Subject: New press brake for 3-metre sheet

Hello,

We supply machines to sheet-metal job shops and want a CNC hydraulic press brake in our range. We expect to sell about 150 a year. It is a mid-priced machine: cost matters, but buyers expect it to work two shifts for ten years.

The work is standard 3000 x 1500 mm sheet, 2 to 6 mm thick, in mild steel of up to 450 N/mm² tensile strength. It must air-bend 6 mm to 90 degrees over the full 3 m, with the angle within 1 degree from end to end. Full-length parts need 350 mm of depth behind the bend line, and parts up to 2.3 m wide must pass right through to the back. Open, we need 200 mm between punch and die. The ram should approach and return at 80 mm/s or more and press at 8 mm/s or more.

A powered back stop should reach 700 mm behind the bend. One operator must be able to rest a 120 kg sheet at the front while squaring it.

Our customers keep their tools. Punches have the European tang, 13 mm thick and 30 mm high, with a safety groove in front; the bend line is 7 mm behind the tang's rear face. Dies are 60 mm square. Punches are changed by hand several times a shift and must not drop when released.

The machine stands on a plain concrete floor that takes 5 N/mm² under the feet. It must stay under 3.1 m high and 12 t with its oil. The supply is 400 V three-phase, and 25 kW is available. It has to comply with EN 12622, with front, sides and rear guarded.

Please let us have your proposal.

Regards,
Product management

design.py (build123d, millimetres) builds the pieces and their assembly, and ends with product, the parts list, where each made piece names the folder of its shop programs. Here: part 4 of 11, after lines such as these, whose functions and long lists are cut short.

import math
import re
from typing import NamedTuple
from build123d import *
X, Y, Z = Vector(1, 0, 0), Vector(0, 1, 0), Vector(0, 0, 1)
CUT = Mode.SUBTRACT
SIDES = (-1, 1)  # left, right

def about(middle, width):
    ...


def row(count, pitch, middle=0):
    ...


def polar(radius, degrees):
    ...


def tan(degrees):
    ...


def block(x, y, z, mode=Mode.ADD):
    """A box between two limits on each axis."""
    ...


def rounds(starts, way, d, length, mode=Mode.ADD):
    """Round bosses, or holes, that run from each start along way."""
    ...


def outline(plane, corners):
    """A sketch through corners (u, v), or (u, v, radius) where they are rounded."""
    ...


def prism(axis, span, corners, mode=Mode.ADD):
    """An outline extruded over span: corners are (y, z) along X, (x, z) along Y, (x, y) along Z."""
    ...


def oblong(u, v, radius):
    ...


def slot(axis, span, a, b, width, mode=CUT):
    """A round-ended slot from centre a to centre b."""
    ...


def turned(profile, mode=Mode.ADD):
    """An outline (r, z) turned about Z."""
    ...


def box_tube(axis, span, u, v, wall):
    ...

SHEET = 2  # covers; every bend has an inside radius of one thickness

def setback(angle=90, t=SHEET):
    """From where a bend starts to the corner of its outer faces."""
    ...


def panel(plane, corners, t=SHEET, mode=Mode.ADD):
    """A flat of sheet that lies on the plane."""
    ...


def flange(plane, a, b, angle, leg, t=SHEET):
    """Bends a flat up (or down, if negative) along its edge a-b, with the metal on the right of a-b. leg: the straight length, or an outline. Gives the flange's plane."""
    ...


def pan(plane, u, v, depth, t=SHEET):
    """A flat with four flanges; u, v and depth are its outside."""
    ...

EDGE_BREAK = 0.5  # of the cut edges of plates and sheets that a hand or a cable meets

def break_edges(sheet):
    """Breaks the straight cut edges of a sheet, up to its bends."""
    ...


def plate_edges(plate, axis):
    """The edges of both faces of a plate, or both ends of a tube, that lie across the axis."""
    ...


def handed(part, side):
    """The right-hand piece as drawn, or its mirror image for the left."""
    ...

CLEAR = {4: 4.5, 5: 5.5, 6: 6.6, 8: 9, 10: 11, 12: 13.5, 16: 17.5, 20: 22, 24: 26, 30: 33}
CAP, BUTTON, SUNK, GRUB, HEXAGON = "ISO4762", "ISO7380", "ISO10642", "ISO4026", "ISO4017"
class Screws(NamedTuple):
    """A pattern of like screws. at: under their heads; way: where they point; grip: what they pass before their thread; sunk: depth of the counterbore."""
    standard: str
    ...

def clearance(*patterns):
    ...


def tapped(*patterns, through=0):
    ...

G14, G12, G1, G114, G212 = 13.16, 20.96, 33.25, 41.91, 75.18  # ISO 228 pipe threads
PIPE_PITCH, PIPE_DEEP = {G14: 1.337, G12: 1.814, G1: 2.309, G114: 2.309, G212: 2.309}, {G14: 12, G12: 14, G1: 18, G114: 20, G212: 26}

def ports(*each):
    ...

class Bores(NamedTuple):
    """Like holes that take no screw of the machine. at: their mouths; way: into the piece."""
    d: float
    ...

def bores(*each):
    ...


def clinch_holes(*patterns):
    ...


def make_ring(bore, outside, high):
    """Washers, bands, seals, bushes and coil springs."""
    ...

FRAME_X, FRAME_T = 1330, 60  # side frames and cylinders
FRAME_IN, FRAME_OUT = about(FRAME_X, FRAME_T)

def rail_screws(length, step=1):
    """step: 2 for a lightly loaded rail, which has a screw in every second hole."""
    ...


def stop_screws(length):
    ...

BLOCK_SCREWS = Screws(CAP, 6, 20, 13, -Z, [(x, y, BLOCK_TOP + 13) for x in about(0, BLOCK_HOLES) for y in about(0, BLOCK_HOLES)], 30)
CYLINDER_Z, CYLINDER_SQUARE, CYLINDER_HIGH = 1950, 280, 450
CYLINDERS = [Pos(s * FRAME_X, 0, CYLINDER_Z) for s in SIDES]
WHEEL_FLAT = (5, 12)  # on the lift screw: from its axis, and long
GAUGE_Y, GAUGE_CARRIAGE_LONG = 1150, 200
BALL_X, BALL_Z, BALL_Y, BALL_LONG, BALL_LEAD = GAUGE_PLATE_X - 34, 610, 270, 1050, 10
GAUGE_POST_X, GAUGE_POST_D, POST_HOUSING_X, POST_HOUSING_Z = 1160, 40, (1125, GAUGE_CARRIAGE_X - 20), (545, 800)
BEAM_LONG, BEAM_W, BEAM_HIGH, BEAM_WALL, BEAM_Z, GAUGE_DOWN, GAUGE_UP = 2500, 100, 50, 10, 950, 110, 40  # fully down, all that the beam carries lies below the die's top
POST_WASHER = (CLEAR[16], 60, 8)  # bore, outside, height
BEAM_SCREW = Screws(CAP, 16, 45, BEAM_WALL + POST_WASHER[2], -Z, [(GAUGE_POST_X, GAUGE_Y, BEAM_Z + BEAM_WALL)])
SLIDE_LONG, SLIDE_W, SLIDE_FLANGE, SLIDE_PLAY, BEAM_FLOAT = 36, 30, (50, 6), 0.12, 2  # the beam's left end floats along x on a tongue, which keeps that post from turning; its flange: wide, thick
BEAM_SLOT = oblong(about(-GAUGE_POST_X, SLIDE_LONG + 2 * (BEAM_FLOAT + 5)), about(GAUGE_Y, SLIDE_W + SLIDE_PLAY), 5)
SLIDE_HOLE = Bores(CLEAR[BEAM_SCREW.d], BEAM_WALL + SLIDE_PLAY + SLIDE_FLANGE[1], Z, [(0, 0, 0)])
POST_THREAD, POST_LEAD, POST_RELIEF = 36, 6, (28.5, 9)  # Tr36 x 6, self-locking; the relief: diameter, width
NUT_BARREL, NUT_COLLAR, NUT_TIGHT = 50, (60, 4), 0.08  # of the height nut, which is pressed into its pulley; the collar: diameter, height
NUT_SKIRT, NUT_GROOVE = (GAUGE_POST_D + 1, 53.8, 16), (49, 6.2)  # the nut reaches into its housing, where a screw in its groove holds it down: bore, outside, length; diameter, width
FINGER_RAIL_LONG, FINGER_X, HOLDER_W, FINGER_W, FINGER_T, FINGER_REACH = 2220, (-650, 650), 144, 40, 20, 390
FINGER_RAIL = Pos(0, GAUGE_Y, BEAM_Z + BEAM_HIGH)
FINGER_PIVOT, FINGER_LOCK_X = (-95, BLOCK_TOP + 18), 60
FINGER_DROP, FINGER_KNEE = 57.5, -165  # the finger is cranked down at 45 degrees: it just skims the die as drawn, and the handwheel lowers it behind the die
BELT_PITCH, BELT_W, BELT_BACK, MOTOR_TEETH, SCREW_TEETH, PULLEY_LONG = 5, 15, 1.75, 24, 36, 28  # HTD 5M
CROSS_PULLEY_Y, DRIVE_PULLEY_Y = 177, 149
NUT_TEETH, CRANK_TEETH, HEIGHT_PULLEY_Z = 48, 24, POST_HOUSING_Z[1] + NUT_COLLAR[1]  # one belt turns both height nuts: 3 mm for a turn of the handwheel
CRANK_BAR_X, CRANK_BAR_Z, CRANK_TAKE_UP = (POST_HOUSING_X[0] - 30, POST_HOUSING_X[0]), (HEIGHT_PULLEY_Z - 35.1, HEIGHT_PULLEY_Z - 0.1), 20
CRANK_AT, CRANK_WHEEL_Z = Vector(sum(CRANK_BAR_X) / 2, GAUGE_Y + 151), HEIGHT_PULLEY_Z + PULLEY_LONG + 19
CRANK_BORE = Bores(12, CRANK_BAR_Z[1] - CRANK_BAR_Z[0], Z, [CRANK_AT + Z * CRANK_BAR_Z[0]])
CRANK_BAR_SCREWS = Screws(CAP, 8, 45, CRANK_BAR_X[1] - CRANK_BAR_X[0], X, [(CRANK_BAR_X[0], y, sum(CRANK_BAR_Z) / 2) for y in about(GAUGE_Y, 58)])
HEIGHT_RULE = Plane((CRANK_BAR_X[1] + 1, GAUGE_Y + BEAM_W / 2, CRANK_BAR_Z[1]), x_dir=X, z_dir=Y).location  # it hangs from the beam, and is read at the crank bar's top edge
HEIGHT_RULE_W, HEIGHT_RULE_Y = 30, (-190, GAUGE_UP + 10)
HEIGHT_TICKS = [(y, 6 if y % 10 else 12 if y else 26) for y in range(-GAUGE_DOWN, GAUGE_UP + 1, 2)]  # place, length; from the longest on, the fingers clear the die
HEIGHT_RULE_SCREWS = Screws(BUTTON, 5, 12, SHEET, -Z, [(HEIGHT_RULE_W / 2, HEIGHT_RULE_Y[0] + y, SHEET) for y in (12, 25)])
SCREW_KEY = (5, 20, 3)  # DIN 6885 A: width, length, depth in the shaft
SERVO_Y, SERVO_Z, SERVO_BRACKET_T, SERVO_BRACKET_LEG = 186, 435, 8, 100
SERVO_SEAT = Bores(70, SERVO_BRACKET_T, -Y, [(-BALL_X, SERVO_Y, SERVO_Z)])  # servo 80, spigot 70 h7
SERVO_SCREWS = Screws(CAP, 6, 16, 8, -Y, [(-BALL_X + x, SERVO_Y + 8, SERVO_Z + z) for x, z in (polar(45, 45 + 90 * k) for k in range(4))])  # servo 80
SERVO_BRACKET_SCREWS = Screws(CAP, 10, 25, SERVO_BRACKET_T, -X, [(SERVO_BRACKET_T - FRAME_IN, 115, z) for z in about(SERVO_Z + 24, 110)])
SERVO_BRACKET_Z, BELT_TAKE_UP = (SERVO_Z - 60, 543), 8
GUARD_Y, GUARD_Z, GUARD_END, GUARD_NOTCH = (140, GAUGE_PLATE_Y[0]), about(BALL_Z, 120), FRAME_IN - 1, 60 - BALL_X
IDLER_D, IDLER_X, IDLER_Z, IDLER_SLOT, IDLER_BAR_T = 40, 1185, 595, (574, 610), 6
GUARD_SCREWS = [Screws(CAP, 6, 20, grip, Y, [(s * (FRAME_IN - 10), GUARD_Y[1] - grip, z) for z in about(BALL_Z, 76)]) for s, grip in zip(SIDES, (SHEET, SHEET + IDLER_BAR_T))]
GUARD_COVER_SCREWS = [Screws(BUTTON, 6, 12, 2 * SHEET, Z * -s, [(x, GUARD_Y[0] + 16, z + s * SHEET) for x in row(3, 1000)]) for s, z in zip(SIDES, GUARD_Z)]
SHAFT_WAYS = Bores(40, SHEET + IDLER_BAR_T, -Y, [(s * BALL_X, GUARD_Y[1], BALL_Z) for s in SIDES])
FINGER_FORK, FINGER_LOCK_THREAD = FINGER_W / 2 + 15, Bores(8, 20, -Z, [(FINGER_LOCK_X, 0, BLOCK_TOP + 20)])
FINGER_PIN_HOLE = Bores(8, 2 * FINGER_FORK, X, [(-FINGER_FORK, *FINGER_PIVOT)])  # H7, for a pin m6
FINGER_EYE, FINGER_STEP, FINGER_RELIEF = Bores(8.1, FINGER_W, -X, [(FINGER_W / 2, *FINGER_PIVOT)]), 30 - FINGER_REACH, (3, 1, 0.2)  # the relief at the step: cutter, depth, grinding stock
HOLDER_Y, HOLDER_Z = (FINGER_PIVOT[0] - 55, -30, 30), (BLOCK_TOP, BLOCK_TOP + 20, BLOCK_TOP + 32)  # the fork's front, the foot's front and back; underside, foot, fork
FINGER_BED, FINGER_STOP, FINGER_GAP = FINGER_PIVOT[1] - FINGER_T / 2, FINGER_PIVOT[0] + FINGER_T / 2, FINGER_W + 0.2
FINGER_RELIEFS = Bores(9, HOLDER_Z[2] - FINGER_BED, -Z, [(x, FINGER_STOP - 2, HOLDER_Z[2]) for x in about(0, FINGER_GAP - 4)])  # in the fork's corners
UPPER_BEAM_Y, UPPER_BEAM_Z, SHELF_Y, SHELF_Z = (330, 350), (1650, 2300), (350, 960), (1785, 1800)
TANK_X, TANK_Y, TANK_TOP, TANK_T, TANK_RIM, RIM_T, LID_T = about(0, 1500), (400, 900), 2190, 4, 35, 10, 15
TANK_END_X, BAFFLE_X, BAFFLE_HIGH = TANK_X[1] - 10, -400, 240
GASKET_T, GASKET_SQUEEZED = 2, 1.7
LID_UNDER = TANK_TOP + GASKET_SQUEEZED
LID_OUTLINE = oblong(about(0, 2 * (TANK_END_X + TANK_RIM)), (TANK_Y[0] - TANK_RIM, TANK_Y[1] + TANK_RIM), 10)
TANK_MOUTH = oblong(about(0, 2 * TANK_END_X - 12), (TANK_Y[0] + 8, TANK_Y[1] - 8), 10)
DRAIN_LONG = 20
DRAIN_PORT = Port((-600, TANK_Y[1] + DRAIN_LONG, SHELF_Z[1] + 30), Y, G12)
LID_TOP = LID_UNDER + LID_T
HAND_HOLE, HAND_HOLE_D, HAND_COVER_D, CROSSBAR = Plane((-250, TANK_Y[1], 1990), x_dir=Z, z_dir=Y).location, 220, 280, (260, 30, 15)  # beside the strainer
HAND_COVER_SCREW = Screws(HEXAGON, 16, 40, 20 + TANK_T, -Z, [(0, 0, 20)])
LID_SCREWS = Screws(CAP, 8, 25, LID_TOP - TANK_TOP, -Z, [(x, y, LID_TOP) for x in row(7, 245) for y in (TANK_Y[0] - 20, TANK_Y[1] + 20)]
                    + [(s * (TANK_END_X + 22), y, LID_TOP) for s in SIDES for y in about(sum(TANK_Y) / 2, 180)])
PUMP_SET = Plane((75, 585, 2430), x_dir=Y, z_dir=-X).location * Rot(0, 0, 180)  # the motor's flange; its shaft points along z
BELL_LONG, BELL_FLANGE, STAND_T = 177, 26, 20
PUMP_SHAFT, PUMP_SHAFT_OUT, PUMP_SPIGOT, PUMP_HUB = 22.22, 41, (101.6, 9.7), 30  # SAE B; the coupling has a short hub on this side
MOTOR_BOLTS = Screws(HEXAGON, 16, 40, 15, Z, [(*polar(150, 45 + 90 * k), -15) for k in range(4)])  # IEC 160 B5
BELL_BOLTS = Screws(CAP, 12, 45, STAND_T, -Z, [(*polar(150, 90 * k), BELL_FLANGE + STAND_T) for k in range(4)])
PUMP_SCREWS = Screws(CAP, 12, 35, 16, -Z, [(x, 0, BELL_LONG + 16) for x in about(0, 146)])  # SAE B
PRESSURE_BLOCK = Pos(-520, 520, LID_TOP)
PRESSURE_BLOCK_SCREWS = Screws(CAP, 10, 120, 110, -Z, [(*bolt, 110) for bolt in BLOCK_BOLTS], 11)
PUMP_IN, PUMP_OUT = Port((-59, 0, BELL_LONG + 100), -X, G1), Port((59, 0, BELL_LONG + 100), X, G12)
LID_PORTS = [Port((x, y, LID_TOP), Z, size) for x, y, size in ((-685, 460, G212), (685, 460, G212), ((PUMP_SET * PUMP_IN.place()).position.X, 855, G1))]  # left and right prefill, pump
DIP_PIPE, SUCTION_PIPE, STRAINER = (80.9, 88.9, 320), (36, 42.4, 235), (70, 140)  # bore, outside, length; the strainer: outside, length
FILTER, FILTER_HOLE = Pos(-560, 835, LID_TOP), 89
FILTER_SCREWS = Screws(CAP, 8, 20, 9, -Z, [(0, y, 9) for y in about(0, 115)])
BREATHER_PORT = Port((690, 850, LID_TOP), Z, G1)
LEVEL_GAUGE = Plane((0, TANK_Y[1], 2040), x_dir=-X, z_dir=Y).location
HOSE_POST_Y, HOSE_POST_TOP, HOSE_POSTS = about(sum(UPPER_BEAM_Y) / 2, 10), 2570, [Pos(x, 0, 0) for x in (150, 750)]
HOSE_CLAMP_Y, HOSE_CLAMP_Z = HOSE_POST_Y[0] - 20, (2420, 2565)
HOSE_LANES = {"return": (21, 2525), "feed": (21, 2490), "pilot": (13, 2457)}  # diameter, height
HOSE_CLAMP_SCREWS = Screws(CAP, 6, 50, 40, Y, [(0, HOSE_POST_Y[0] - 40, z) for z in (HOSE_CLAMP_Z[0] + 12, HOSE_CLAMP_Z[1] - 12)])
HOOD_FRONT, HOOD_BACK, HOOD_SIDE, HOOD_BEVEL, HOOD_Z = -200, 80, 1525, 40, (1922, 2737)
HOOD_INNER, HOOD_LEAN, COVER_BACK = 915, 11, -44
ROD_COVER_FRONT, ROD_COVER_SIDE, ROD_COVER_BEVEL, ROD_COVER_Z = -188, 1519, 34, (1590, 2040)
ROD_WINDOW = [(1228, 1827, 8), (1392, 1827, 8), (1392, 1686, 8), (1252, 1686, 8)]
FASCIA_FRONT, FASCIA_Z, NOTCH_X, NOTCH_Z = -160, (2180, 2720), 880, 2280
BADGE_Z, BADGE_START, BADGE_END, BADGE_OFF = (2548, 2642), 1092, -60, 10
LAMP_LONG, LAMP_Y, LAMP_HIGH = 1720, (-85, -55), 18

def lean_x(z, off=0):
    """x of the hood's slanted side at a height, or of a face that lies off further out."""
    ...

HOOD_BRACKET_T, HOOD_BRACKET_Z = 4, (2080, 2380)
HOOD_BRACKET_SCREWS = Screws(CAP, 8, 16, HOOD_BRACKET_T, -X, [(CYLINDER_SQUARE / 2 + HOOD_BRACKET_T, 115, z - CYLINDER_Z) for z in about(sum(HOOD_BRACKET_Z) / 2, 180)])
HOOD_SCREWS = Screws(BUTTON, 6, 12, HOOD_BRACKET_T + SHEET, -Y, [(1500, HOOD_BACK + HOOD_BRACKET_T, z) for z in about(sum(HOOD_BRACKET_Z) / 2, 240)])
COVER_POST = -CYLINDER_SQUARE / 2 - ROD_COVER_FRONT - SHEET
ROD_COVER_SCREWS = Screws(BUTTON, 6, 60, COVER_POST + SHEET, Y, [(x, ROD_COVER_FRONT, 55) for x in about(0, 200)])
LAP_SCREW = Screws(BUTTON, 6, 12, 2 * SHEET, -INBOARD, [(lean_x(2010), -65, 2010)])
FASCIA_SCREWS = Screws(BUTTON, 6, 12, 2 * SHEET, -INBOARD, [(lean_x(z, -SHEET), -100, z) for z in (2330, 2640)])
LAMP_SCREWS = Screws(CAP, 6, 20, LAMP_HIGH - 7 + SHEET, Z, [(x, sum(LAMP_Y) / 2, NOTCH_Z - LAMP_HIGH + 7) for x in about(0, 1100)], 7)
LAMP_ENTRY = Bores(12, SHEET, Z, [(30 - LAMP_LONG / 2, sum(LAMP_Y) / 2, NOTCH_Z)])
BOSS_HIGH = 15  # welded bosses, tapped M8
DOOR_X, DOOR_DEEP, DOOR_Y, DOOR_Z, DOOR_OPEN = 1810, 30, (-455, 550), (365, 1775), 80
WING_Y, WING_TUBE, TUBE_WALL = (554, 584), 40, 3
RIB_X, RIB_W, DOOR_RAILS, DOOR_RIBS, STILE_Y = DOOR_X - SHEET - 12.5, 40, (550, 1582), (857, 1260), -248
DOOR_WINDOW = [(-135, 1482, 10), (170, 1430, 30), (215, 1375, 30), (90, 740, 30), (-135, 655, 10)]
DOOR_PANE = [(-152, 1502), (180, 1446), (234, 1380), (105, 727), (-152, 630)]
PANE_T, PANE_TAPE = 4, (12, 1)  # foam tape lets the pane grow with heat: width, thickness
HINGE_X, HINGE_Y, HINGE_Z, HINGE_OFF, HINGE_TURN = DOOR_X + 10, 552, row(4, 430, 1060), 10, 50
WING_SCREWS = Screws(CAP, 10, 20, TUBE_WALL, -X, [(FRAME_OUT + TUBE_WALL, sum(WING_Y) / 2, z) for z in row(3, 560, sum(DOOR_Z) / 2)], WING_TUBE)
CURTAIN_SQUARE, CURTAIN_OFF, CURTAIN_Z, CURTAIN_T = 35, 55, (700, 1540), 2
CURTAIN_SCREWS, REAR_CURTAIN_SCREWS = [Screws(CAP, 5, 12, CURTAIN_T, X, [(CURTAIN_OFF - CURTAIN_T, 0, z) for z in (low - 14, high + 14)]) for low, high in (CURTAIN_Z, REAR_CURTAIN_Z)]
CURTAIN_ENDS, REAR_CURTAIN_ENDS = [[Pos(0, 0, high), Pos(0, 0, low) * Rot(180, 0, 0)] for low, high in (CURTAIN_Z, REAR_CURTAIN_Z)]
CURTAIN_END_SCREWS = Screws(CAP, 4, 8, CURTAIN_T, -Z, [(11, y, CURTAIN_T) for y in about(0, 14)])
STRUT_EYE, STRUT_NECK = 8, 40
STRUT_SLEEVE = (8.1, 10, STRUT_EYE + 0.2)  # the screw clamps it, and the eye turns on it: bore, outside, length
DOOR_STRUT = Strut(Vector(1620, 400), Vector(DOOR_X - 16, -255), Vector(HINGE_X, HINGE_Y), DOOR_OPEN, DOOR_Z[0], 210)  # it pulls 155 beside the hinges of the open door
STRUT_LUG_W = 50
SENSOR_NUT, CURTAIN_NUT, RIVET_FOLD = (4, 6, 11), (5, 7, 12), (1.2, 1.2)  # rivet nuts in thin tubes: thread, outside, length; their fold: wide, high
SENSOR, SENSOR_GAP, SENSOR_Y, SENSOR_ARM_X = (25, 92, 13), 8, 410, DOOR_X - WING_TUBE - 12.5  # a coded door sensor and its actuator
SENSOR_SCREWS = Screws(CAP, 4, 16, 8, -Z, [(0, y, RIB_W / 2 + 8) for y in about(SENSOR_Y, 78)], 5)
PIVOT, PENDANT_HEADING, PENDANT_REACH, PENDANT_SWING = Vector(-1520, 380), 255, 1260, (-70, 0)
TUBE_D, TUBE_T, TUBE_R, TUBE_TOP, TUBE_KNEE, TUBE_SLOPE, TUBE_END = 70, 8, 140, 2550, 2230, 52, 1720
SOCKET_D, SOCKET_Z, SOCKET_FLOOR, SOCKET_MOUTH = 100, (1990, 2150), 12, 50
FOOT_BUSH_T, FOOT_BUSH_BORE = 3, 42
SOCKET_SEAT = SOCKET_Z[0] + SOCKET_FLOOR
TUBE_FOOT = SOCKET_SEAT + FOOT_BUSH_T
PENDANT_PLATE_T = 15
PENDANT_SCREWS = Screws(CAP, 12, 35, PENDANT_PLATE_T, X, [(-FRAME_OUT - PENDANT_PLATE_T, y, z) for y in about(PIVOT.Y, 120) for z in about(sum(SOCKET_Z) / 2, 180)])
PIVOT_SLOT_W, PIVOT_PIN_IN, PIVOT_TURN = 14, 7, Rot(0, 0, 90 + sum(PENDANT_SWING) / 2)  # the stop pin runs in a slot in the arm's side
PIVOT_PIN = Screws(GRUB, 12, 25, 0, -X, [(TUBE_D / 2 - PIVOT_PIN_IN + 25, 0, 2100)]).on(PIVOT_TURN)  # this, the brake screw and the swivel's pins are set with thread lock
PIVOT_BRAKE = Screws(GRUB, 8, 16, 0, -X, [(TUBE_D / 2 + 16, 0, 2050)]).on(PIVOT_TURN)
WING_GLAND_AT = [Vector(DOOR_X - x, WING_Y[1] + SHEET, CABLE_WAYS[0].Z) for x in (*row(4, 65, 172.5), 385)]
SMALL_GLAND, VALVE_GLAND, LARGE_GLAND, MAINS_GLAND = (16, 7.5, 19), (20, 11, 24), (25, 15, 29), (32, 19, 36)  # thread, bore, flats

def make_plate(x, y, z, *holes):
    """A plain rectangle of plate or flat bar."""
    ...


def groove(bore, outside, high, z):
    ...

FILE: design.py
def make_height_nut():
    """Turns on the post's housing, in which it is captive, and carries its end of the beam."""
    (outside, collar), bore, barrel, (room, skirt, long) = NUT_COLLAR, POST_THREAD / 2, (NUT_BARREL + NUT_TIGHT) / 2, NUT_SKIRT
    with BuildPart() as nut:
        turned([(bore, 0), (room / 2, 0), (room / 2, -long), (skirt / 2, -long), (skirt / 2, 0), (outside / 2, 0), (outside / 2, collar), (barrel, collar),
                (barrel, collar + PULLEY_LONG - 2), (barrel - 0.5, collar + PULLEY_LONG), (bore, collar + PULLEY_LONG)])
        groove(NUT_GROOVE[0], skirt, NUT_GROOVE[1], -(long + NUT_GROOVE[1]) / 2)
    return nut.part


def make_post_slide():
    """The left beam screw draws it down on its post, and leaves the beam's wall free under its flange."""
    under = BEAM_WALL + SLIDE_PLAY
    with BuildPart() as slide:
        block(about(0, SLIDE_LONG), about(0, SLIDE_W), (0, under))
        block(about(0, SLIDE_LONG), about(0, SLIDE_FLANGE[0]), (under, SLIDE_HOLE.depth))
        bores(SLIDE_HOLE)
    return slide.part


def make_height_rule():
    with BuildPart() as rule:
        prism(Z, (0, SHEET), oblong((0, HEIGHT_RULE_W), HEIGHT_RULE_Y, 3))
        for y, long in HEIGHT_TICKS:
            block((0, long), about(y, 0.4), (SHEET - 0.3, SHEET), CUT)
        clearance(HEIGHT_RULE_SCREWS)
    return rule.part


def make_post_washer():
    return make_ring(*POST_WASHER)


def crank_slots():
    """The centres (y, z) of each slot's ends; they let the handwheel back to tighten the belt."""
    return [[(end, z) for end in about(y, CRANK_TAKE_UP)] for _, y, z in CRANK_BAR_SCREWS.at]


def make_crank_bar():
    with BuildPart() as bar:
        block(CRANK_BAR_X, (GAUGE_Y - 55, CRANK_AT.Y + 20), CRANK_BAR_Z)
        bores(CRANK_BORE)
        for ends in crank_slots():
            slot(X, CRANK_BAR_X, *ends, CLEAR[CRANK_BAR_SCREWS.d])
    return bar.part


def make_crank_spindle():
    r, head, top = CRANK_BORE.d / 2 - 0.02, CRANK_BAR_Z[0] - 0.1, CRANK_WHEEL_Z + 8
    with BuildPart() as spindle:
        turned([(0, head - 5), (9, head - 5), (9, head), (r, head), (r, top - 0.5), (r - 0.5, top), (0, top)])
        block((WHEEL_FLAT[0], r), (-r, r), (HEIGHT_PULLEY_Z + 0.5, top), CUT)  # for the set screws of pulley and handwheel
    return spindle.part


def make_gauge_beam():
    with BuildPart() as beam:
        box_tube(X, about(0, BEAM_LONG), about(GAUGE_Y, BEAM_W), (BEAM_Z, BEAM_Z + BEAM_HIGH), BEAM_WALL)
        clearance(*[BEAM_SCREW._replace(sunk=BEAM_HIGH).side(s) for s in SIDES])
        tapped(rail_screws(FINGER_RAIL_LONG, 2).on(FINGER_RAIL), stop_screws(FINGER_RAIL_LONG).on(FINGER_RAIL), HEIGHT_RULE_SCREWS.on(HEIGHT_RULE), through=BEAM_WALL)
        prism(Z, (BEAM_Z, BEAM_Z + BEAM_WALL), BEAM_SLOT, CUT)
    return beam.part


def make_finger_holder():
    (front, *foot), (under, low, high), half = HOLDER_Y, HOLDER_Z, FINGER_GAP / 2
    with BuildPart() as holder:
        prism(Z, (under, low), [(-HOLDER_W / 2, foot[1]), (HOLDER_W / 2, foot[1]), (HOLDER_W / 2, foot[0]), (FINGER_FORK, foot[0], 10.5), (FINGER_FORK, front),
                                (-FINGER_FORK, front), (-FINGER_FORK, foot[0], 10.5), (-HOLDER_W / 2, foot[0])])
        block((-FINGER_FORK, FINGER_FORK), (front, foot[1]), (low, high))
        block((-half, half), (front, FINGER_STOP), (FINGER_BED, high), CUT)
        bores(FINGER_RELIEFS, FINGER_PIN_HOLE, FINGER_LOCK_THREAD)
        clearance(BLOCK_SCREWS)
    return holder.part


def finger_outline():
    (y, z), half, tip, nose = FINGER_PIVOT, FINGER_T / 2, -FINGER_REACH, FINGER_PIVOT[1] - FINGER_DROP
    heel, over = y + half - 0.2, FINGER_KNEE - FINGER_T * tan(22.5)
    return [(heel, z - half, half - 0.3), (heel, z + half, half - 0.3), (over, z + half, 32), (over - FINGER_DROP, nose + half, 12), (FINGER_STEP, nose + half), (FINGER_STEP, nose), (tip, nose), (tip, nose - half),
            (FINGER_KNEE - FINGER_DROP, nose - half, 32), (FINGER_KNEE, z - half, 12)]


def make_finger():
    nose = FINGER_PIVOT[1] - FINGER_DROP
    with BuildPart() as finger:
        prism(X, about(0, FINGER_W), finger_outline())
        block(about(0, FINGER_W), (FINGER_STEP - sum(FINGER_RELIEF[::2]), FINGER_STEP), (nose - FINGER_RELIEF[1], nose), CUT)
        bores(FINGER_EYE)
    return finger.part


def pulley_radius(teeth):
    return teeth * BELT_PITCH / (2 * math.pi) - 0.57


def pulley_screw(bore):
    return Screws(GRUB, 5, 6, 0, -X, [(bore / 2 + 6, 0, 4)])


def make_pulley(teeth, bore, key=0, pressed=False):
    radius, hub = pulley_radius(teeth), 32 if pressed else 16
    with BuildPart() as pulley:
        turned([(bore / 2, 0), (hub, 0), (hub, 8), (radius + 2.5, 8), (radius + 2.5, 9.5), (radius, 9.5), (radius, 26.5), (radius + 2.5, 26.5), (radius + 2.5, PULLEY_LONG), (bore / 2, PULLEY_LONG)])
        rounds([(*polar(radius - 0.6, 360 * k / teeth), 9.5) for k in range(teeth)], Z, 3.1, 17, CUT)
        if not pressed:
            rounds([(0, 0, 4)], X, 5, hub, CUT)
        if key:
            block(about(0, key), (0, (bore + key) / 2 - 0.2), (0, PULLEY_LONG), CUT)
    return pulley.part


def make_keyed_ball_screw():
    """Its drive end has a keyway under each pulley's place."""
    (wide, long, deep), plain, r = SCREW_KEY, make_ball_screw_screw(), BALL_SCREW_B / 2
    with BuildPart() as screw:
        add(plain)
        for y in (CROSS_PULLEY_Y, DRIVE_PULLEY_Y):
            slot(Y, (r - deep, r), *[(0, z) for z in about(y + PULLEY_LONG / 2 - BALL_Y, long - wide)], wide)
    return screw.part

def make_belt(*wheels):  # the back only, without teeth
    """wheels: x, y and radius of each in turn, anticlockwise; an idler on the belt's back has a negative radius."""
    with BuildPart() as belt:
        for grow, mode in ((BELT_BACK, Mode.ADD), (0, CUT)):
            circles = [(Vector(x, y), r + grow) for x, y, r in wheels]
            straights = []
            for (a, ra), (b, rb) in zip(circles, circles[1:] + circles[:1]):
                way = (b - a).normalized().rotate(Axis.Z, -math.degrees(math.asin((rb - ra) / (b - a).length)))
                straights.append((a + way.cross(Z) * ra, b + way.cross(Z) * rb))
            with BuildSketch():
                with BuildLine():
                    for (start, end), (onward, _) in zip(straights, straights[1:] + straights[:1]):
                        Line(start, end)
                        TangentArc(end, onward, tangent=end - start)
                make_face()
            extrude(amount=BELT_W / 2, both=True, mode=mode)
    return belt.part


def make_drive_belt():
    return make_belt((0, 0, pulley_radius(MOTOR_TEETH)), (BALL_Z - SERVO_Z, 0, pulley_radius(SCREW_TEETH)))


def make_cross_belt():
    return make_belt(*[(s * BALL_X, BALL_Z, pulley_radius(SCREW_TEETH)) for s in (1, -1)], (IDLER_X, IDLER_Z, -IDLER_D / 2 - BELT_BACK))


def make_height_belt():
    return make_belt(*[(s * GAUGE_POST_X, GAUGE_Y, pulley_radius(NUT_TEETH)) for s in SIDES], (CRANK_AT.X, CRANK_AT.Y, pulley_radius(CRANK_TEETH)))


def make_idler_stud():
    """A belt idler's inner ring and stud; its shoulder lies on z = 0."""
    with BuildPart() as stud:
        turned([(0, -20), (4, -20), (5, -19), (5, 0), (10, 0), (10, 1.9), (8, 1.9), (8, 22.1), (10, 22.1), (10, 24), (0, 24)])
        prism(Z, (19, 24), [polar(6 / math.sqrt(3), 60 * k) for k in range(6)], CUT)
    return stud.part


def idler_slot():
    slot(Y, (GUARD_Y[1] - SHAFT_WAYS.depth, GUARD_Y[1]), *[(IDLER_X, z) for z in IDLER_SLOT], CLEAR[10])


def make_idler_bar():
    back = GUARD_Y[1] - SHEET
    with BuildPart() as bar:
        prism(Y, (back - IDLER_BAR_T, back), oblong((IDLER_X - 25, GUARD_END), about(BALL_Z, 104), 5))
        idler_slot()
        bores(SHAFT_WAYS)
        clearance(GUARD_SCREWS[1])
    return bar.part


def guard_slots(y):
    """Drains through both bends of a guard's channel."""
    with Locations(*[(x, y, z) for x in row(4, 520) for z in GUARD_Z]):
        Box(6, 20, 20, mode=CUT)


def make_belt_guard():
    """A channel behind, above and below the cross belt; its floor is cut back where the drive belt passes."""
    plane, back = Plane((0, GUARD_Y[1], 0), x_dir=X, z_dir=-Y), setback()
    (low, high), leg, long = (GUARD_Z[0] + back, GUARD_Z[1] - back), GUARD_Y[1] - GUARD_Y[0] - 2 * back, 2 * GUARD_END
    notch, short = GUARD_END - GUARD_NOTCH, GUARD_Y[1] - SERVO_Y - back
    with BuildPart() as guard:
        panel(plane, [(-GUARD_END, low), (-GUARD_END, high), (GUARD_END, high), (GUARD_END, low)])
        flange(plane, (-GUARD_END, high), (GUARD_END, high), 90, leg)
        flange(plane, (GUARD_END, low), (-GUARD_END, low), 90, [(0, 0), (0, leg), (notch, leg), (notch, short), (long, short), (long, 0)])
        idler_slot()
        bores(SHAFT_WAYS)
        guard_slots(GUARD_Y[1])
        clearance(*GUARD_SCREWS)
        clinch_holes(*GUARD_COVER_SCREWS)
    return guard.part


def make_guard_cover():
    plane, (low, high) = front_plane(GUARD_Y[0]), (GUARD_Z[0] + SHEET, GUARD_Z[1] - SHEET)
    with BuildPart() as cover:
        panel(plane, [(-GUARD_END, low), (-GUARD_END, high), (GUARD_END, high), (GUARD_END, low)])
        flange(plane, (-GUARD_END, high), (GUARD_END, high), -90, 24)
        flange(plane, (GUARD_END, low), (GUARD_NOTCH, low), -90, 24)
        break_edges(cover)
        guard_slots(GUARD_Y[0])
        clearance(*GUARD_COVER_SCREWS)
    return cover.part


def make_servo_guard():
    """Carries the guard's cover on down over the drive belt."""
    plane, back = front_plane(GUARD_Y[0]), setback()
    (left, right), (low, high) = (SERVO_BRACKET_T + 11 - FRAME_IN, GUARD_NOTCH - back - 1), (SERVO_Z - 45, GUARD_Z[0] + SHEET)
    leg = SERVO_Y - SERVO_BRACKET_T - 1 - GUARD_Y[0] - back
    with BuildPart() as guard:
        panel(plane, [(left, low), (left, high), (right, high), (right, low)])
        flange(plane, (right, high), (right, low), -90, leg)
        flange(plane, (right, low), (left + 8, low), -90, leg)
    return guard.part


def servo_slots():
    """The centres (y, z) of each slot's ends; they let the motor down to tighten its belt."""
    return [[(y, end) for end in about(middle, BELT_TAKE_UP)] for _, y, middle in SERVO_BRACKET_SCREWS.at]


def make_servo_bracket():
    t, leg = SERVO_BRACKET_T, SERVO_BRACKET_LEG
    with BuildPart() as bracket:
        prism(Z, SERVO_BRACKET_Z, [(u - FRAME_IN, SERVO_Y - v) for u, v in ((0, 0), (leg, 0), (leg, t), (t, t), (t, leg), (0, leg))])
        bores(SERVO_SEAT)
        tapped(SERVO_SCREWS)
        for ends in servo_slots():
            slot(X, (-FRAME_IN, t - FRAME_IN), *ends, CLEAR[10])
    return bracket.part


# ---------------------------------------------------------------- power pack

def make_tank():
    t, back = TANK_T, setback(90, TANK_T)
    floor, wall = Plane.XY.offset(SHELF_Z[1]), TANK_TOP - RIM_T - SHELF_Z[1] - back
    corners = [(TANK_X[0], TANK_Y[0] + back), (TANK_X[0], TANK_Y[1] - back), (TANK_X[1], TANK_Y[1] - back), (TANK_X[1], TANK_Y[0] + back)]
    with BuildPart() as tank:
        panel(floor, corners, t)
        for a, b in ((corners[1], corners[2]), (corners[3], corners[0])):
            flange(floor, a, b, 90, wall, t)
        rounds([(LEVEL_GAUGE * Pos(0, y, 0)).position for y in about(0, OIL_LEVEL_GAUGE_C)], -Y, 10.5, t, CUT)
        rounds([Vector(DRAIN_PORT.at) - Y * DRAIN_LONG], -Y, 16, t, CUT)
        rounds([HAND_HOLE.position], -Y, HAND_HOLE_D, t, CUT)
    return tank.part


def make_hand_cover():
    """A dished clean-out cover; one screw draws it toward a crossbar inside the tank."""
    rim, brim, bore, low, top = HAND_COVER_D / 2, HAND_HOLE_D / 2, CLEAR[HAND_COVER_SCREW.d] / 2, GASKET_SQUEEZED, HAND_COVER_SCREW.at[0][2]
    with BuildPart() as cover:
        turned([(rim, low), (rim, low + TANK_T), (brim, low + TANK_T), (30, top), (bore, top), (bore, top - TANK_T), (30, top - TANK_T), (brim - 3, low), (brim - 3, -2), (brim - 0.2, -2), (brim - 0.2, low)])
    return cover.part


def make_crossbar():
    long, wide, thick = CROSSBAR
    with BuildPart() as bar:
        block(about(0, long), about(0, wide), (-TANK_T - thick, -TANK_T))
        tapped(HAND_COVER_SCREW, through=thick)
    return bar.part


def make_lid_lug():
    with BuildPart() as lug:
        prism(Y, about(0, 12), [(-30, 0), (30, 0), (30, 65, 28), (-30, 65, 28)])
        rounds([(0, -6, 37)], Y, 26, 12, CUT)
    return lug.part


def make_tank_end():
    t = TANK_T
    with BuildPart() as end:
        prism(X, about(0, t), [(TANK_Y[0] + t, SHELF_Z[1] + t, t), (TANK_Y[1] - t, SHELF_Z[1] + t, t), (TANK_Y[1] - t, TANK_TOP - RIM_T), (TANK_Y[0] + t, TANK_TOP - RIM_T)])
    return end.part


def make_baffle():
    """Parts the return from the pump's suction; the oil passes over it, and drains by its corners."""
    t, (front, back), low = TANK_T, (TANK_Y[0] + TANK_T, TANK_Y[1] - TANK_T), SHELF_Z[1] + TANK_T
    with BuildPart() as baffle:
        prism(X, about(BAFFLE_X, t), [(front + 60, low), (back - 60, low), (back, low + 60), (back, low + BAFFLE_HIGH), (front, low + BAFFLE_HIGH), (front, low + 60)])
    return baffle.part


def make_tank_rim():
    with BuildPart() as rim:
        prism(Z, (TANK_TOP - RIM_T, TANK_TOP), LID_OUTLINE)
        chamfer(plate_edges(rim, Axis.Z), EDGE_BREAK)
        prism(Z, (TANK_TOP - RIM_T, TANK_TOP), TANK_MOUTH, CUT)
        tapped(LID_SCREWS, through=RIM_T)
    return rim.part


def make_lid_gasket():
    with BuildPart() as gasket:
        prism(Z, (TANK_TOP, TANK_TOP + GASKET_T), LID_OUTLINE)
        prism(Z, (TANK_TOP, TANK_TOP + GASKET_T), TANK_MOUTH, CUT)
        clearance(LID_SCREWS)
    return gasket.part


def make_drain_boss():
    with BuildPart() as boss:
        turned([(G12 / 2, -DRAIN_LONG), (18, -DRAIN_LONG), (18, -1), (17, 0), (G12 / 2, 0)])
    return boss.part


def make_tank_lid():
    with BuildPart() as lid:
        prism(Z, (LID_UNDER, LID_TOP), LID_OUTLINE)
        chamfer(plate_edges(lid, Axis.Z), EDGE_BREAK)
        clearance(LID_SCREWS)
        tapped(PRESSURE_BLOCK_SCREWS.on(PRESSURE_BLOCK), FILTER_SCREWS.on(FILTER), through=LID_T)
        rounds([FILTER.position], -Z, FILTER_HOLE, LID_T, CUT)
        ports(BREATHER_PORT, *LID_PORTS)
    return lid.part


def make_dip_pipe():
    return make_ring(*DIP_PIPE)


def make_suction_pipe():
    """Its lower end has a G1 1/4 thread for the strainer."""
    (bore, outside, long), thread = SUCTION_PIPE, PIPE_DEEP[G114] + 8
    with BuildPart() as pipe:
        turned([(bore / 2, 0), (G114 / 2 - 1.5, 0), (G114 / 2, 1.5), (G114 / 2, thread), (outside / 2, thread + 1), (outside / 2, long), (bore / 2, long)])
    return pipe.part


def make_strainer():
    (d, long), deep = STRAINER, PIPE_DEEP[G114]
    with BuildPart() as strainer:
        turned([(0, deep - long), (d / 2, deep - long), (d / 2, 0), (27, 0), (27, deep), (G114 / 2, deep), (G114 / 2, 0), (SUCTION_PIPE[0] / 2, 0), (SUCTION_PIPE[0] / 2, -3), (d / 2 - 3, -3), (d / 2 - 3, deep + 3 - long), (0, deep + 3 - long)])
        for k in range(6):  # windows, which the mesh spans
            with Locations(Rot(0, 0, 30 * k) * Pos(0, 0, (deep - long) / 2)):
                Box(d, 10, long - deep - 24, mode=CUT)
    return strainer.part


def make_hose_post():
    with BuildPart() as post:
        block(about(0, 30), HOSE_POST_Y, (UPPER_BEAM_Z[1], HOSE_POST_TOP))
        tapped(HOSE_CLAMP_SCREWS)
    return post.part


def make_hose_clamp():
    with BuildPart() as clamp:
        block(about(0, 30), about(HOSE_CLAMP_Y, HOSE_CLAMP_SCREWS.grip), HOSE_CLAMP_Z)
        for d, z in HOSE_LANES.values():
            rounds([(-15, HOSE_CLAMP_Y, z)], X, d, 30, CUT)
        clearance(HOSE_CLAMP_SCREWS)
    return clamp.part


def make_motor_stand():
    drop = PUMP_SET.position.Z - LID_TOP
    with BuildPart() as stand:
        prism(Z, (BELL_FLANGE, BELL_FLANGE + STAND_T), [(-205, -drop), (205, -drop), (180, 180, 120), (-180, 180, 120)])
        chamfer(plate_edges(stand, Axis.Z).filter_by(lambda edge: edge.center().Y > 1 - drop), EDGE_BREAK)  # all but the welded foot
        rounds([(0, 0, BELL_FLANGE)], Z, 258, STAND_T, CUT)
        clearance(BELL_BOLTS)
    return stand.part


def make_stand_gusset():
    drop, back = PUMP_SET.position.Z - LID_TOP, BELL_FLANGE + STAND_T
    with BuildPart() as gusset:
        prism(X, about(0, 10), [(-drop, back), (-drop, back + 180), (-drop + 20, back + 180), (40, back + 20), (40, back)])
    return gusset.part


def make_bell_housing():
    with BuildPart() as bell:
        turned([(125, 0), (175, 0), (175, BELL_FLANGE), (127, BELL_FLANGE), (127, 45), (95, BELL_LONG), (PUMP_SPIGOT[0] / 2, BELL_LONG), (PUMP_SPIGOT[0] / 2, BELL_LONG - 11), (56, BELL_LONG - 11), (56, BELL_LONG - 24), (88, BELL_LONG - 24), (115, 45), (115, 6), (125, 6)])
        tapped(MOTOR_BOLTS, BELL_BOLTS, through=BELL_FLANGE)
        tapped(PUMP_SCREWS)
    return bell.part


def make_pump_housing():
    with BuildPart() as pump:
        slot(Z, (BELL_LONG, BELL_LONG + 16), (-35, 0), (35, 0), 110, Mode.ADD)
        rounds([(0, 0, BELL_LONG)], -Z, *PUMP_SPIGOT)
        prism(Z, (BELL_LONG + 16, BELL_LONG + 170), oblong(about(0, 118), about(0, 140), 25))
        rounds([(0, 0, BELL_LONG - PUMP_SPIGOT[1])], Z, PUMP_SHAFT + 0.2, 130, CUT)
        ports(PUMP_IN, PUMP_OUT)
        clearance(PUMP_SCREWS)
    return pump.part


def make_pump_shaft():
    tip = BELL_LONG - PUMP_SHAFT_OUT
    with BuildPart() as shaft:
        rounds([(0, 0, tip)], Z, PUMP_SHAFT, BELL_LONG + 115 - tip)
        block(about(0, 6.35), (0, PUMP_SHAFT / 2 + 2.8), (tip + 1, tip + PUMP_HUB - 1))  # key
    return shaft.part


def make_breather():
    with BuildPart() as breather:
        turned([(10, -16), (G1 / 2, -16), (G1 / 2, 0), (22, 0), (22, 14), (38, 14), (38, 62, 8), (0, 62), (0, 50), (10, 50)])
    return breather.part


# ---------------------------------------------------------------- hoods, rod covers and fascia

def front_plane(y):
    """For a front sheet whose outer face lies at y: (x, z), and flanges fold back with a negative angle."""
    return Plane((0, y + SHEET, 0), x_dir=X, z_dir=-Y)


def wrap_corner(plane, x, z, bevel, leg):
    """Folds a front sheet's edge at x round a bevelled corner into a side. Gives the side's plane."""
    high, across = z[1] - z[0], bevel * math.sqrt(2) - 2 * setback(45)
    corner = flange(plane, (x, z[1]), (x, z[0]), -45, across)
    return flange(corner, (0, across), (high, across), -45, leg)


def make_hood(side):
    plane, back = front_plane(HOOD_FRONT), setback()
    z, edge = (HOOD_Z[0], HOOD_Z[1] - SHEET), HOOD_SIDE - HOOD_BEVEL - setback(45)
    low, high = [(lean_x(height, back), height) for height in z]
    leg = HOOD_BACK - HOOD_FRONT - HOOD_BEVEL - setback(45) - back
    with BuildPart() as hood:
        panel(plane, [low, high, (edge, z[1]), (edge, z[0])])
        flange(plane, low, high, -90, COVER_BACK - HOOD_FRONT - back)
        wall = wrap_corner(plane, edge, z, HOOD_BEVEL, leg)
        flange(wall, (0, leg), (z[1] - HOOD_BRACKET_Z[0] + 10, leg), -90, 42)
        break_edges(hood)
        clearance(LAP_SCREW)
        clinch_holes(HOOD_SCREWS, FASCIA_SCREWS)
    return handed(hood.part, side)


def make_hood_top():
    """Welded on all round and ground flush."""
    r = setback()
    with BuildPart() as top:
        prism(Z, (HOOD_Z[1] - SHEET, HOOD_Z[1]), [(HOOD_INNER, HOOD_FRONT, r), (HOOD_SIDE - HOOD_BEVEL, HOOD_FRONT, r), (HOOD_SIDE, HOOD_FRONT + HOOD_BEVEL, r), (HOOD_SIDE, HOOD_BACK, r), (HOOD_INNER, HOOD_BACK, r)])
        break_edges(top)
    return top.part


def make_hood_bracket():
    t, plane = HOOD_BRACKET_T, Plane((0, HOOD_BACK, 0), x_dir=-X, z_dir=Y)
    root = -FRAME_X - CYLINDER_SQUARE / 2 - setback(90, t)
    with BuildPart() as bracket:
        panel(plane, [(root, HOOD_BRACKET_Z[0]), (root, HOOD_BRACKET_Z[1]), (5 - HOOD_SIDE, HOOD_BRACKET_Z[1], 5), (5 - HOOD_SIDE, HOOD_BRACKET_Z[0], 5)], t)
        flange(plane, (root, HOOD_BRACKET_Z[1]), (root, HOOD_BRACKET_Z[0]), 90, 44, t)
        clearance(HOOD_SCREWS, HOOD_BRACKET_SCREWS.on(CYLINDERS[1]))
    return bracket.part


def make_badge_strip():
    front, side = HOOD_FRONT - BADGE_OFF - SHEET, HOOD_SIDE + BADGE_OFF + SHEET
    bevel = HOOD_BEVEL + (BADGE_OFF + SHEET) * (1 - tan(22.5))
    plane, edge = front_plane(front), side - bevel - setback(45)
    with BuildPart() as strip:
        panel(plane, [(BADGE_START + (BADGE_Z[1] - BADGE_Z[0]) * tan(HOOD_LEAN), BADGE_Z[0]), (BADGE_START, BADGE_Z[1]), (edge, BADGE_Z[1]), (edge, BADGE_Z[0])])
        wrap_corner(plane, edge, BADGE_Z, bevel, BADGE_END - front - bevel - setback(45))
        break_edges(strip)
    return strip.part


def make_badge_pad():
    return make_plate(about(0, 80), (-BADGE_OFF, 0), about(0, 60))


def make_cover_post():
    return make_ring(CLEAR[6], 16, COVER_POST)


def make_rod_cover(side):
    plane, back = front_plane(ROD_COVER_FRONT), setback()
    z, edge, deep = (ROD_COVER_Z[0] + back, ROD_COVER_Z[1]), ROD_COVER_SIDE - ROD_COVER_BEVEL - setback(45), COVER_BACK - ROD_COVER_FRONT
    low, high = [(lean_x(height, SHEET + back), height) for height in z]
    wide, bevel = edge - low[0], ROD_COVER_BEVEL
    with BuildPart() as cover:
        panel(plane, [low, high, (edge, z[1]), (edge, z[0])])
        flange(plane, low, high, -90, deep - back)
        flange(plane, (edge, z[0]), low, -90, [(0, 0), (-bevel, bevel - back), (-bevel, deep - back), (wide, deep - back), (wide, 0)])
        wrap_corner(plane, edge, z, bevel, deep - bevel - setback(45))
        panel(plane, ROD_WINDOW, mode=CUT)
        break_edges(cover)
        clearance(ROD_COVER_SCREWS.on(CYLINDERS[1]))
        clinch_holes(LAP_SCREW)
    return handed(cover.part, side)


def make_rod_window():
    with BuildPart() as pane:
        prism(Y, (0, 3), oblong(about(0, 200), about(0, 175), 8))
    return pane.part


def make_fascia():
    plane, back = front_plane(FASCIA_FRONT), setback()
    leg, top, notch = COVER_BACK - FASCIA_FRONT - back, FASCIA_Z[1] - back, NOTCH_Z + back
    low, high, start = [(lean_x(z, -back), z) for z in (FASCIA_Z[0], top, FASCIA_Z[0] + 6)]
    half = [high, start, low, (NOTCH_X, FASCIA_Z[0]), (NOTCH_X, notch + 3), (NOTCH_X - 3, notch + 3), (NOTCH_X - 3, notch)]  # with a relief at the notch's corner
    left = lambda p: (-p[0], p[1])
    with BuildPart() as fascia:
        panel(plane, half + [left(p) for p in reversed(half)])
        flange(plane, (6 - high[0], top), (high[0] - 6, top), -90, leg)
        flange(plane, half[-1], left(half[-1]), -90, leg)
        flange(plane, high, start, -90, leg)
        flange(plane, left(start), left(high), -90, leg)
        break_edges(fascia)
        clearance(*[FASCIA_SCREWS.side(s) for s in SIDES])
        clinch_holes(LAMP_SCREWS)
        bores(LAMP_ENTRY)
    return fascia.part


def make_fascia_cheek():
    """Closes a leg of the fascia below and toward the notch; drawn about its own middle in y."""
    half, plane, root = (COVER_BACK - FASCIA_FRONT - SHEET) / 2, Plane.XY.offset(FASCIA_Z[0]), NOTCH_X + setback()
    end = lean_x(FASCIA_Z[0], -6)
    with BuildPart() as cheek:
        panel(plane, [(root, -half), (root, half), (end, half), (end, -half)])
        flange(plane, (root, -half), (root, half), 90, NOTCH_Z - FASCIA_Z[0])
    return cheek.part


def make_lamp():
    with BuildPart() as lamp:
        prism(X, about(0, LAMP_LONG), [(LAMP_Y[0], NOTCH_Z), (LAMP_Y[1], NOTCH_Z), (LAMP_Y[1], NOTCH_Z - LAMP_HIGH, 6), (LAMP_Y[0], NOTCH_Z - LAMP_HIGH, 6)])
        rounds(LAMP_ENTRY.at, Z, LAMP_ENTRY.d - 1, 12)  # the lead's outlet
        clearance(LAMP_SCREWS)
    return lamp.part


# ---------------------------------------------------------------- wings and side doors; tubes are drawn about x = 0

def make_wing_post(bolted):
    with BuildPart() as post:
        box_tube(Z, DOOR_Z, about(0, WING_TUBE), WING_Y, TUBE_WALL)
        chamfer(plate_edges(post, Axis.Z), EDGE_BREAK)
        if bolted:
            clearance(WING_SCREWS.on(Pos(-FRAME_OUT - WING_TUBE / 2, 0, 0)))
    return post.part


def make_wing_rail():
    with BuildPart() as rail:
        box_tube(X, about(0, DOOR_X - FRAME_OUT - 2 * WING_TUBE), WING_Y, about(0, WING_TUBE), TUBE_WALL)
    return rail.part


def make_wing_sheet():
    with BuildPart() as sheet:
        block(about(0, DOOR_X - FRAME_OUT - 10), about(0, SHEET), (DOOR_Z[0] + 5, DOOR_Z[1] - 5))
        break_edges(sheet)
        rounds([(p.X - (DOOR_X + FRAME_OUT) / 2, -SHEET / 2, p.Z) for p in WING_GLAND_AT], Y, SMALL_GLAND[0] + 0.2, SHEET, CUT)
    return sheet.part


def make_door(side):
    with BuildPart() as door:
        pan(Plane((DOOR_X, 0, 0), x_dir=Z, z_dir=-X), DOOR_Z, DOOR_Y, DOOR_DEEP)
        break_edges(door)
        prism(X, (DOOR_X - SHEET, DOOR_X), DOOR_WINDOW, CUT)
        chamfer([edge for face in door.faces() for window in face.inner_wires() for edge in window.edges()], EDGE_BREAK)
    return handed(door.part, side)


def make_door_pane():
    with BuildPart() as pane:
        prism(X, about(0, PANE_T), DOOR_PANE)
    return pane.part


def make_pane_tape():
    rim = outline(Plane.YZ, DOOR_PANE)
    with BuildPart() as tape:
        extrude(rim, amount=PANE_TAPE[1] / 2, both=True)
        extrude(offset(rim, -PANE_TAPE[0], kind=Kind.INTERSECTION, mode=Mode.PRIVATE), amount=PANE_TAPE[1], both=True, mode=CUT)
    return tape.part


def nut_holes(screws, nut, wall):
    return Bores(nut[1], wall, screws.way, screws.past(screws.grip))


SENSOR_HOLES = nut_holes(SENSOR_SCREWS, SENSOR_NUT, SHEET)
CURTAIN_HOLES = nut_holes(CURTAIN_SCREWS.on(Pos(-12.5 - CURTAIN_OFF, 0, 0)), CURTAIN_NUT, TUBE_WALL)


def make_rivet_nut(size, wall):
    """As set: its sleeve has folded up behind the wall. Its low head, which sinks into the wall, is left off"""
    (d, outside, long), (wide, high) = size, RIVET_FOLD
    with BuildPart() as nut:
        rounds([(0, 0, 0)], Z, outside, long)
        rounds([(0, 0, wall)], Z, outside + 2 * wide, high)
        rounds([(0, 0, 0)], Z, d, long, CUT)
    return nut.part


def make_door_tube(span, *holes):
    with BuildPart() as tube:
        box_tube(Y, span, about(0, 25), about(0, RIB_W), SHEET)
        bores(*holes)
    return tube.part


def make_door_rail():
    return make_door_tube((DOOR_Y[0] + setback(), DOOR_Y[1] - setback()), SENSOR_HOLES)


def make_door_rib():
    return make_door_tube((DOOR_Y[0] + setback(), STILE_Y - RIB_W / 2))


def make_sensor_arm():
    return make_door_tube((SENSOR_Y - 55, WING_Y[1]), SENSOR_HOLES)


def make_door_sensor():
    """The sensor and its actuator have like housings, which face each other along x."""
    (wide, long, high), reach = SENSOR, (RIB_X - SENSOR_ARM_X - SENSOR_GAP) / 2
    with BuildPart() as sensor:
        prism(Z, (RIB_W / 2, RIB_W / 2 + high), oblong((reach - wide, reach), about(SENSOR_Y, long), 2))
        clearance(SENSOR_SCREWS)
    return sensor.part


def make_door_buffer():
    return make_plate(about(0, 14), (DOOR_Y[1], WING_Y[0]), about(0, 100))


def make_weld_boss():
    return make_ring(8, 20, BOSS_HIGH)


def make_door_stile():
    with BuildPart() as stile:
        box_tube(Z, (DOOR_RAILS[0] + RIB_W / 2, DOOR_RAILS[1] - RIB_W / 2), about(0, 25), about(0, RIB_W), TUBE_WALL)
        bores(CURTAIN_HOLES)
    return stile.part


def make_hinge_half(upper):
    """A drop-shaped weld-on hinge 16 x 100; its welding edge points along x."""
    reach, z = HINGE_OFF / polar(1, HINGE_TURN)[0], (0, 50) if upper else (-50, 0)
    u, v = polar(8, 60)
    land = Vector(HINGE_OFF, -4).rotate(Axis.Z, HINGE_TURN)
    with BuildPart() as half:
        rounds([(0, 0, z[0])], Z, 16, 50)
        prism(Z, z, [(0, 0), (u, -v), (land.X, -land.Y), (reach, 0), (land.X, land.Y), (u, v)])
        rounds([(0, 0, 0)], Z, 9.1 if upper else 9, 37 if upper else 35, CUT if upper else Mode.ADD)
    return half.part


def make_curtain_bar(z, ends):
    with BuildPart() as bar:
        prism(Z, z, oblong(about(0, CURTAIN_SQUARE), about(0, CURTAIN_SQUARE), 5))
        block((-CURTAIN_SQUARE / 2, 0.5 - CURTAIN_SQUARE / 2), about(0, 20), (z[0] + 60, z[1] - 15), CUT)  # front window
        tapped(*[CURTAIN_END_SCREWS.on(end) for end in ends])
    return bar.part


def make_curtain_bracket():
    t, half = CURTAIN_T, 13
    root = CURTAIN_OFF - setback(90, t)
    with BuildPart() as bracket:
        panel(Plane.XY, [(5, -half), (5, half), (root, half), (root, -half)], t)
        flange(Plane.XY, (root, half), (root, -half), 90, 18, t)
        clearance(CURTAIN_END_SCREWS, CURTAIN_SCREWS._replace(at=CURTAIN_SCREWS.at[1:]).on(CURTAIN_ENDS[0].inverse()))
    return bracket.part


def make_strut(size, rod):
    """Along x from its fixed eye."""
    shut, stroke = size.shut(), size.stroke()
    mouth, eye = shut - size.bare, shut if rod else 0
    piston = mouth - 10 - stroke
    with BuildPart() as strut:
        rounds([(eye, 0, -STRUT_EYE / 2)], Z, 18, STRUT_EYE)
        if rod:
            rounds([(piston, 0, 0)], X, 7.9, shut - piston - 6)
            rounds([(piston, 0, 0)], -X, 18.9, 12)
        else:
            rounds([(6, 0, 0)], X, 7.9, STRUT_NECK)
            rounds([(STRUT_NECK, 0, 0)], X, 22, mouth - STRUT_NECK)
            rounds([(piston - 20, 0, 0)], X, 19, stroke + 20, CUT)
            rounds([(mouth, 0, 0)], -X, 8, 10, CUT)
        rounds([(eye, 0, -STRUT_EYE / 2)], Z, STRUT_SLEEVE[1] + 0.05, STRUT_EYE, CUT)
    return strut.part


def lug_thread():
    screws = DOOR_STRUT.screws()
    return screws._replace(at=screws.at[:1]).on(Pos(-DOOR_STRUT.fixed.X, 0, 0))


def make_strut_lug():
    with BuildPart() as lug:
        prism(Z, (DOOR_Z[0] - BOSS_HIGH, DOOR_Z[0]), oblong(about(0, STRUT_LUG_W), (DOOR_STRUT.fixed.Y - STRUT_LUG_W / 2, WING_Y[1] - 2 * TUBE_WALL), 8))
        tapped(lug_thread(), through=BOSS_HIGH)
    return lug.part


# ---------------------------------------------------------------- pendant

def make_pendant_plate():
    with BuildPart() as plate:
        prism(X, (-FRAME_OUT - PENDANT_PLATE_T, -FRAME_OUT), oblong(about(PIVOT.Y, 160), about(sum(SOCKET_Z) / 2, 220), 10))
        clearance(PENDANT_SCREWS)
    return plate.part


def make_pendant_lug():
    with BuildPart() as lug:
        block((PIVOT.X + 30, -FRAME_OUT - PENDANT_PLATE_T), about(PIVOT.Y, 70), about(0, PENDANT_PLATE_T))
        rounds([PIVOT - Z * PENDANT_PLATE_T / 2], Z, SOCKET_D, PENDANT_PLATE_T, CUT)
    return lug.part


def make_pendant_socket():
    bore, mouth = TUBE_D / 2 + 0.15, SOCKET_MOUTH / 2
    with BuildPart() as socket:
        turned([(mouth, SOCKET_Z[0]), (SOCKET_D / 2, SOCKET_Z[0]), (SOCKET_D / 2, SOCKET_Z[1]), (bore + 1.5, SOCKET_Z[1]), (bore, SOCKET_Z[1] - 3), (bore, SOCKET_SEAT), (mouth, SOCKET_SEAT)])
        tapped(PIVOT_PIN, PIVOT_BRAKE)
    return socket.part


def make_pendant_bush():
    """The arm turns on its flange, and its sleeve keeps the cable off the socket's edges."""
    bore, sleeve, rim, low = FOOT_BUSH_BORE / 2, SOCKET_MOUTH / 2 - 0.15, TUBE_D / 2 - 0.5, SOCKET_Z[0] - FOOT_BUSH_T
    with BuildPart() as bush:
        turned([(bore, low, 2), (sleeve, low), (sleeve, SOCKET_SEAT), (rim, SOCKET_SEAT), (rim, TUBE_FOOT), (bore, TUBE_FOOT, 2)])
    return bush.part


def pendant_path():
    run = (TUBE_TOP - TUBE_KNEE) / tan(TUBE_SLOPE)
    with BuildLine(Plane.XZ) as path:
        FilletPolyline((0, TUBE_FOOT), (0, TUBE_KNEE), (run, TUBE_TOP), (PENDANT_REACH - run, TUBE_TOP), (PENDANT_REACH, TUBE_KNEE), (PENDANT_REACH, TUBE_END), radius=TUBE_R)
    return path.wire()


def pivot_ends():
    """Two radial holes end the slot, so that the stop pin bears on the whole wall."""
    half = (PENDANT_SWING[1] - PENDANT_SWING[0]) / 2 - math.degrees((PIVOT_SLOT_W - PIVOT_PIN.d) / TUBE_D)
    return [Bores(PIVOT_SLOT_W, TUBE_T + 2, Vector(*polar(-1, a)), [(*polar(TUBE_D / 2, a), PIVOT_PIN.at[0].Z)]) for a in about(90, 2 * half)]


def pivot_slot():
    """The centres (x, z) of the cut between those holes."""
    return [(s * PIVOT_SLOT_W, PIVOT_PIN.at[0].Z) for s in SIDES]
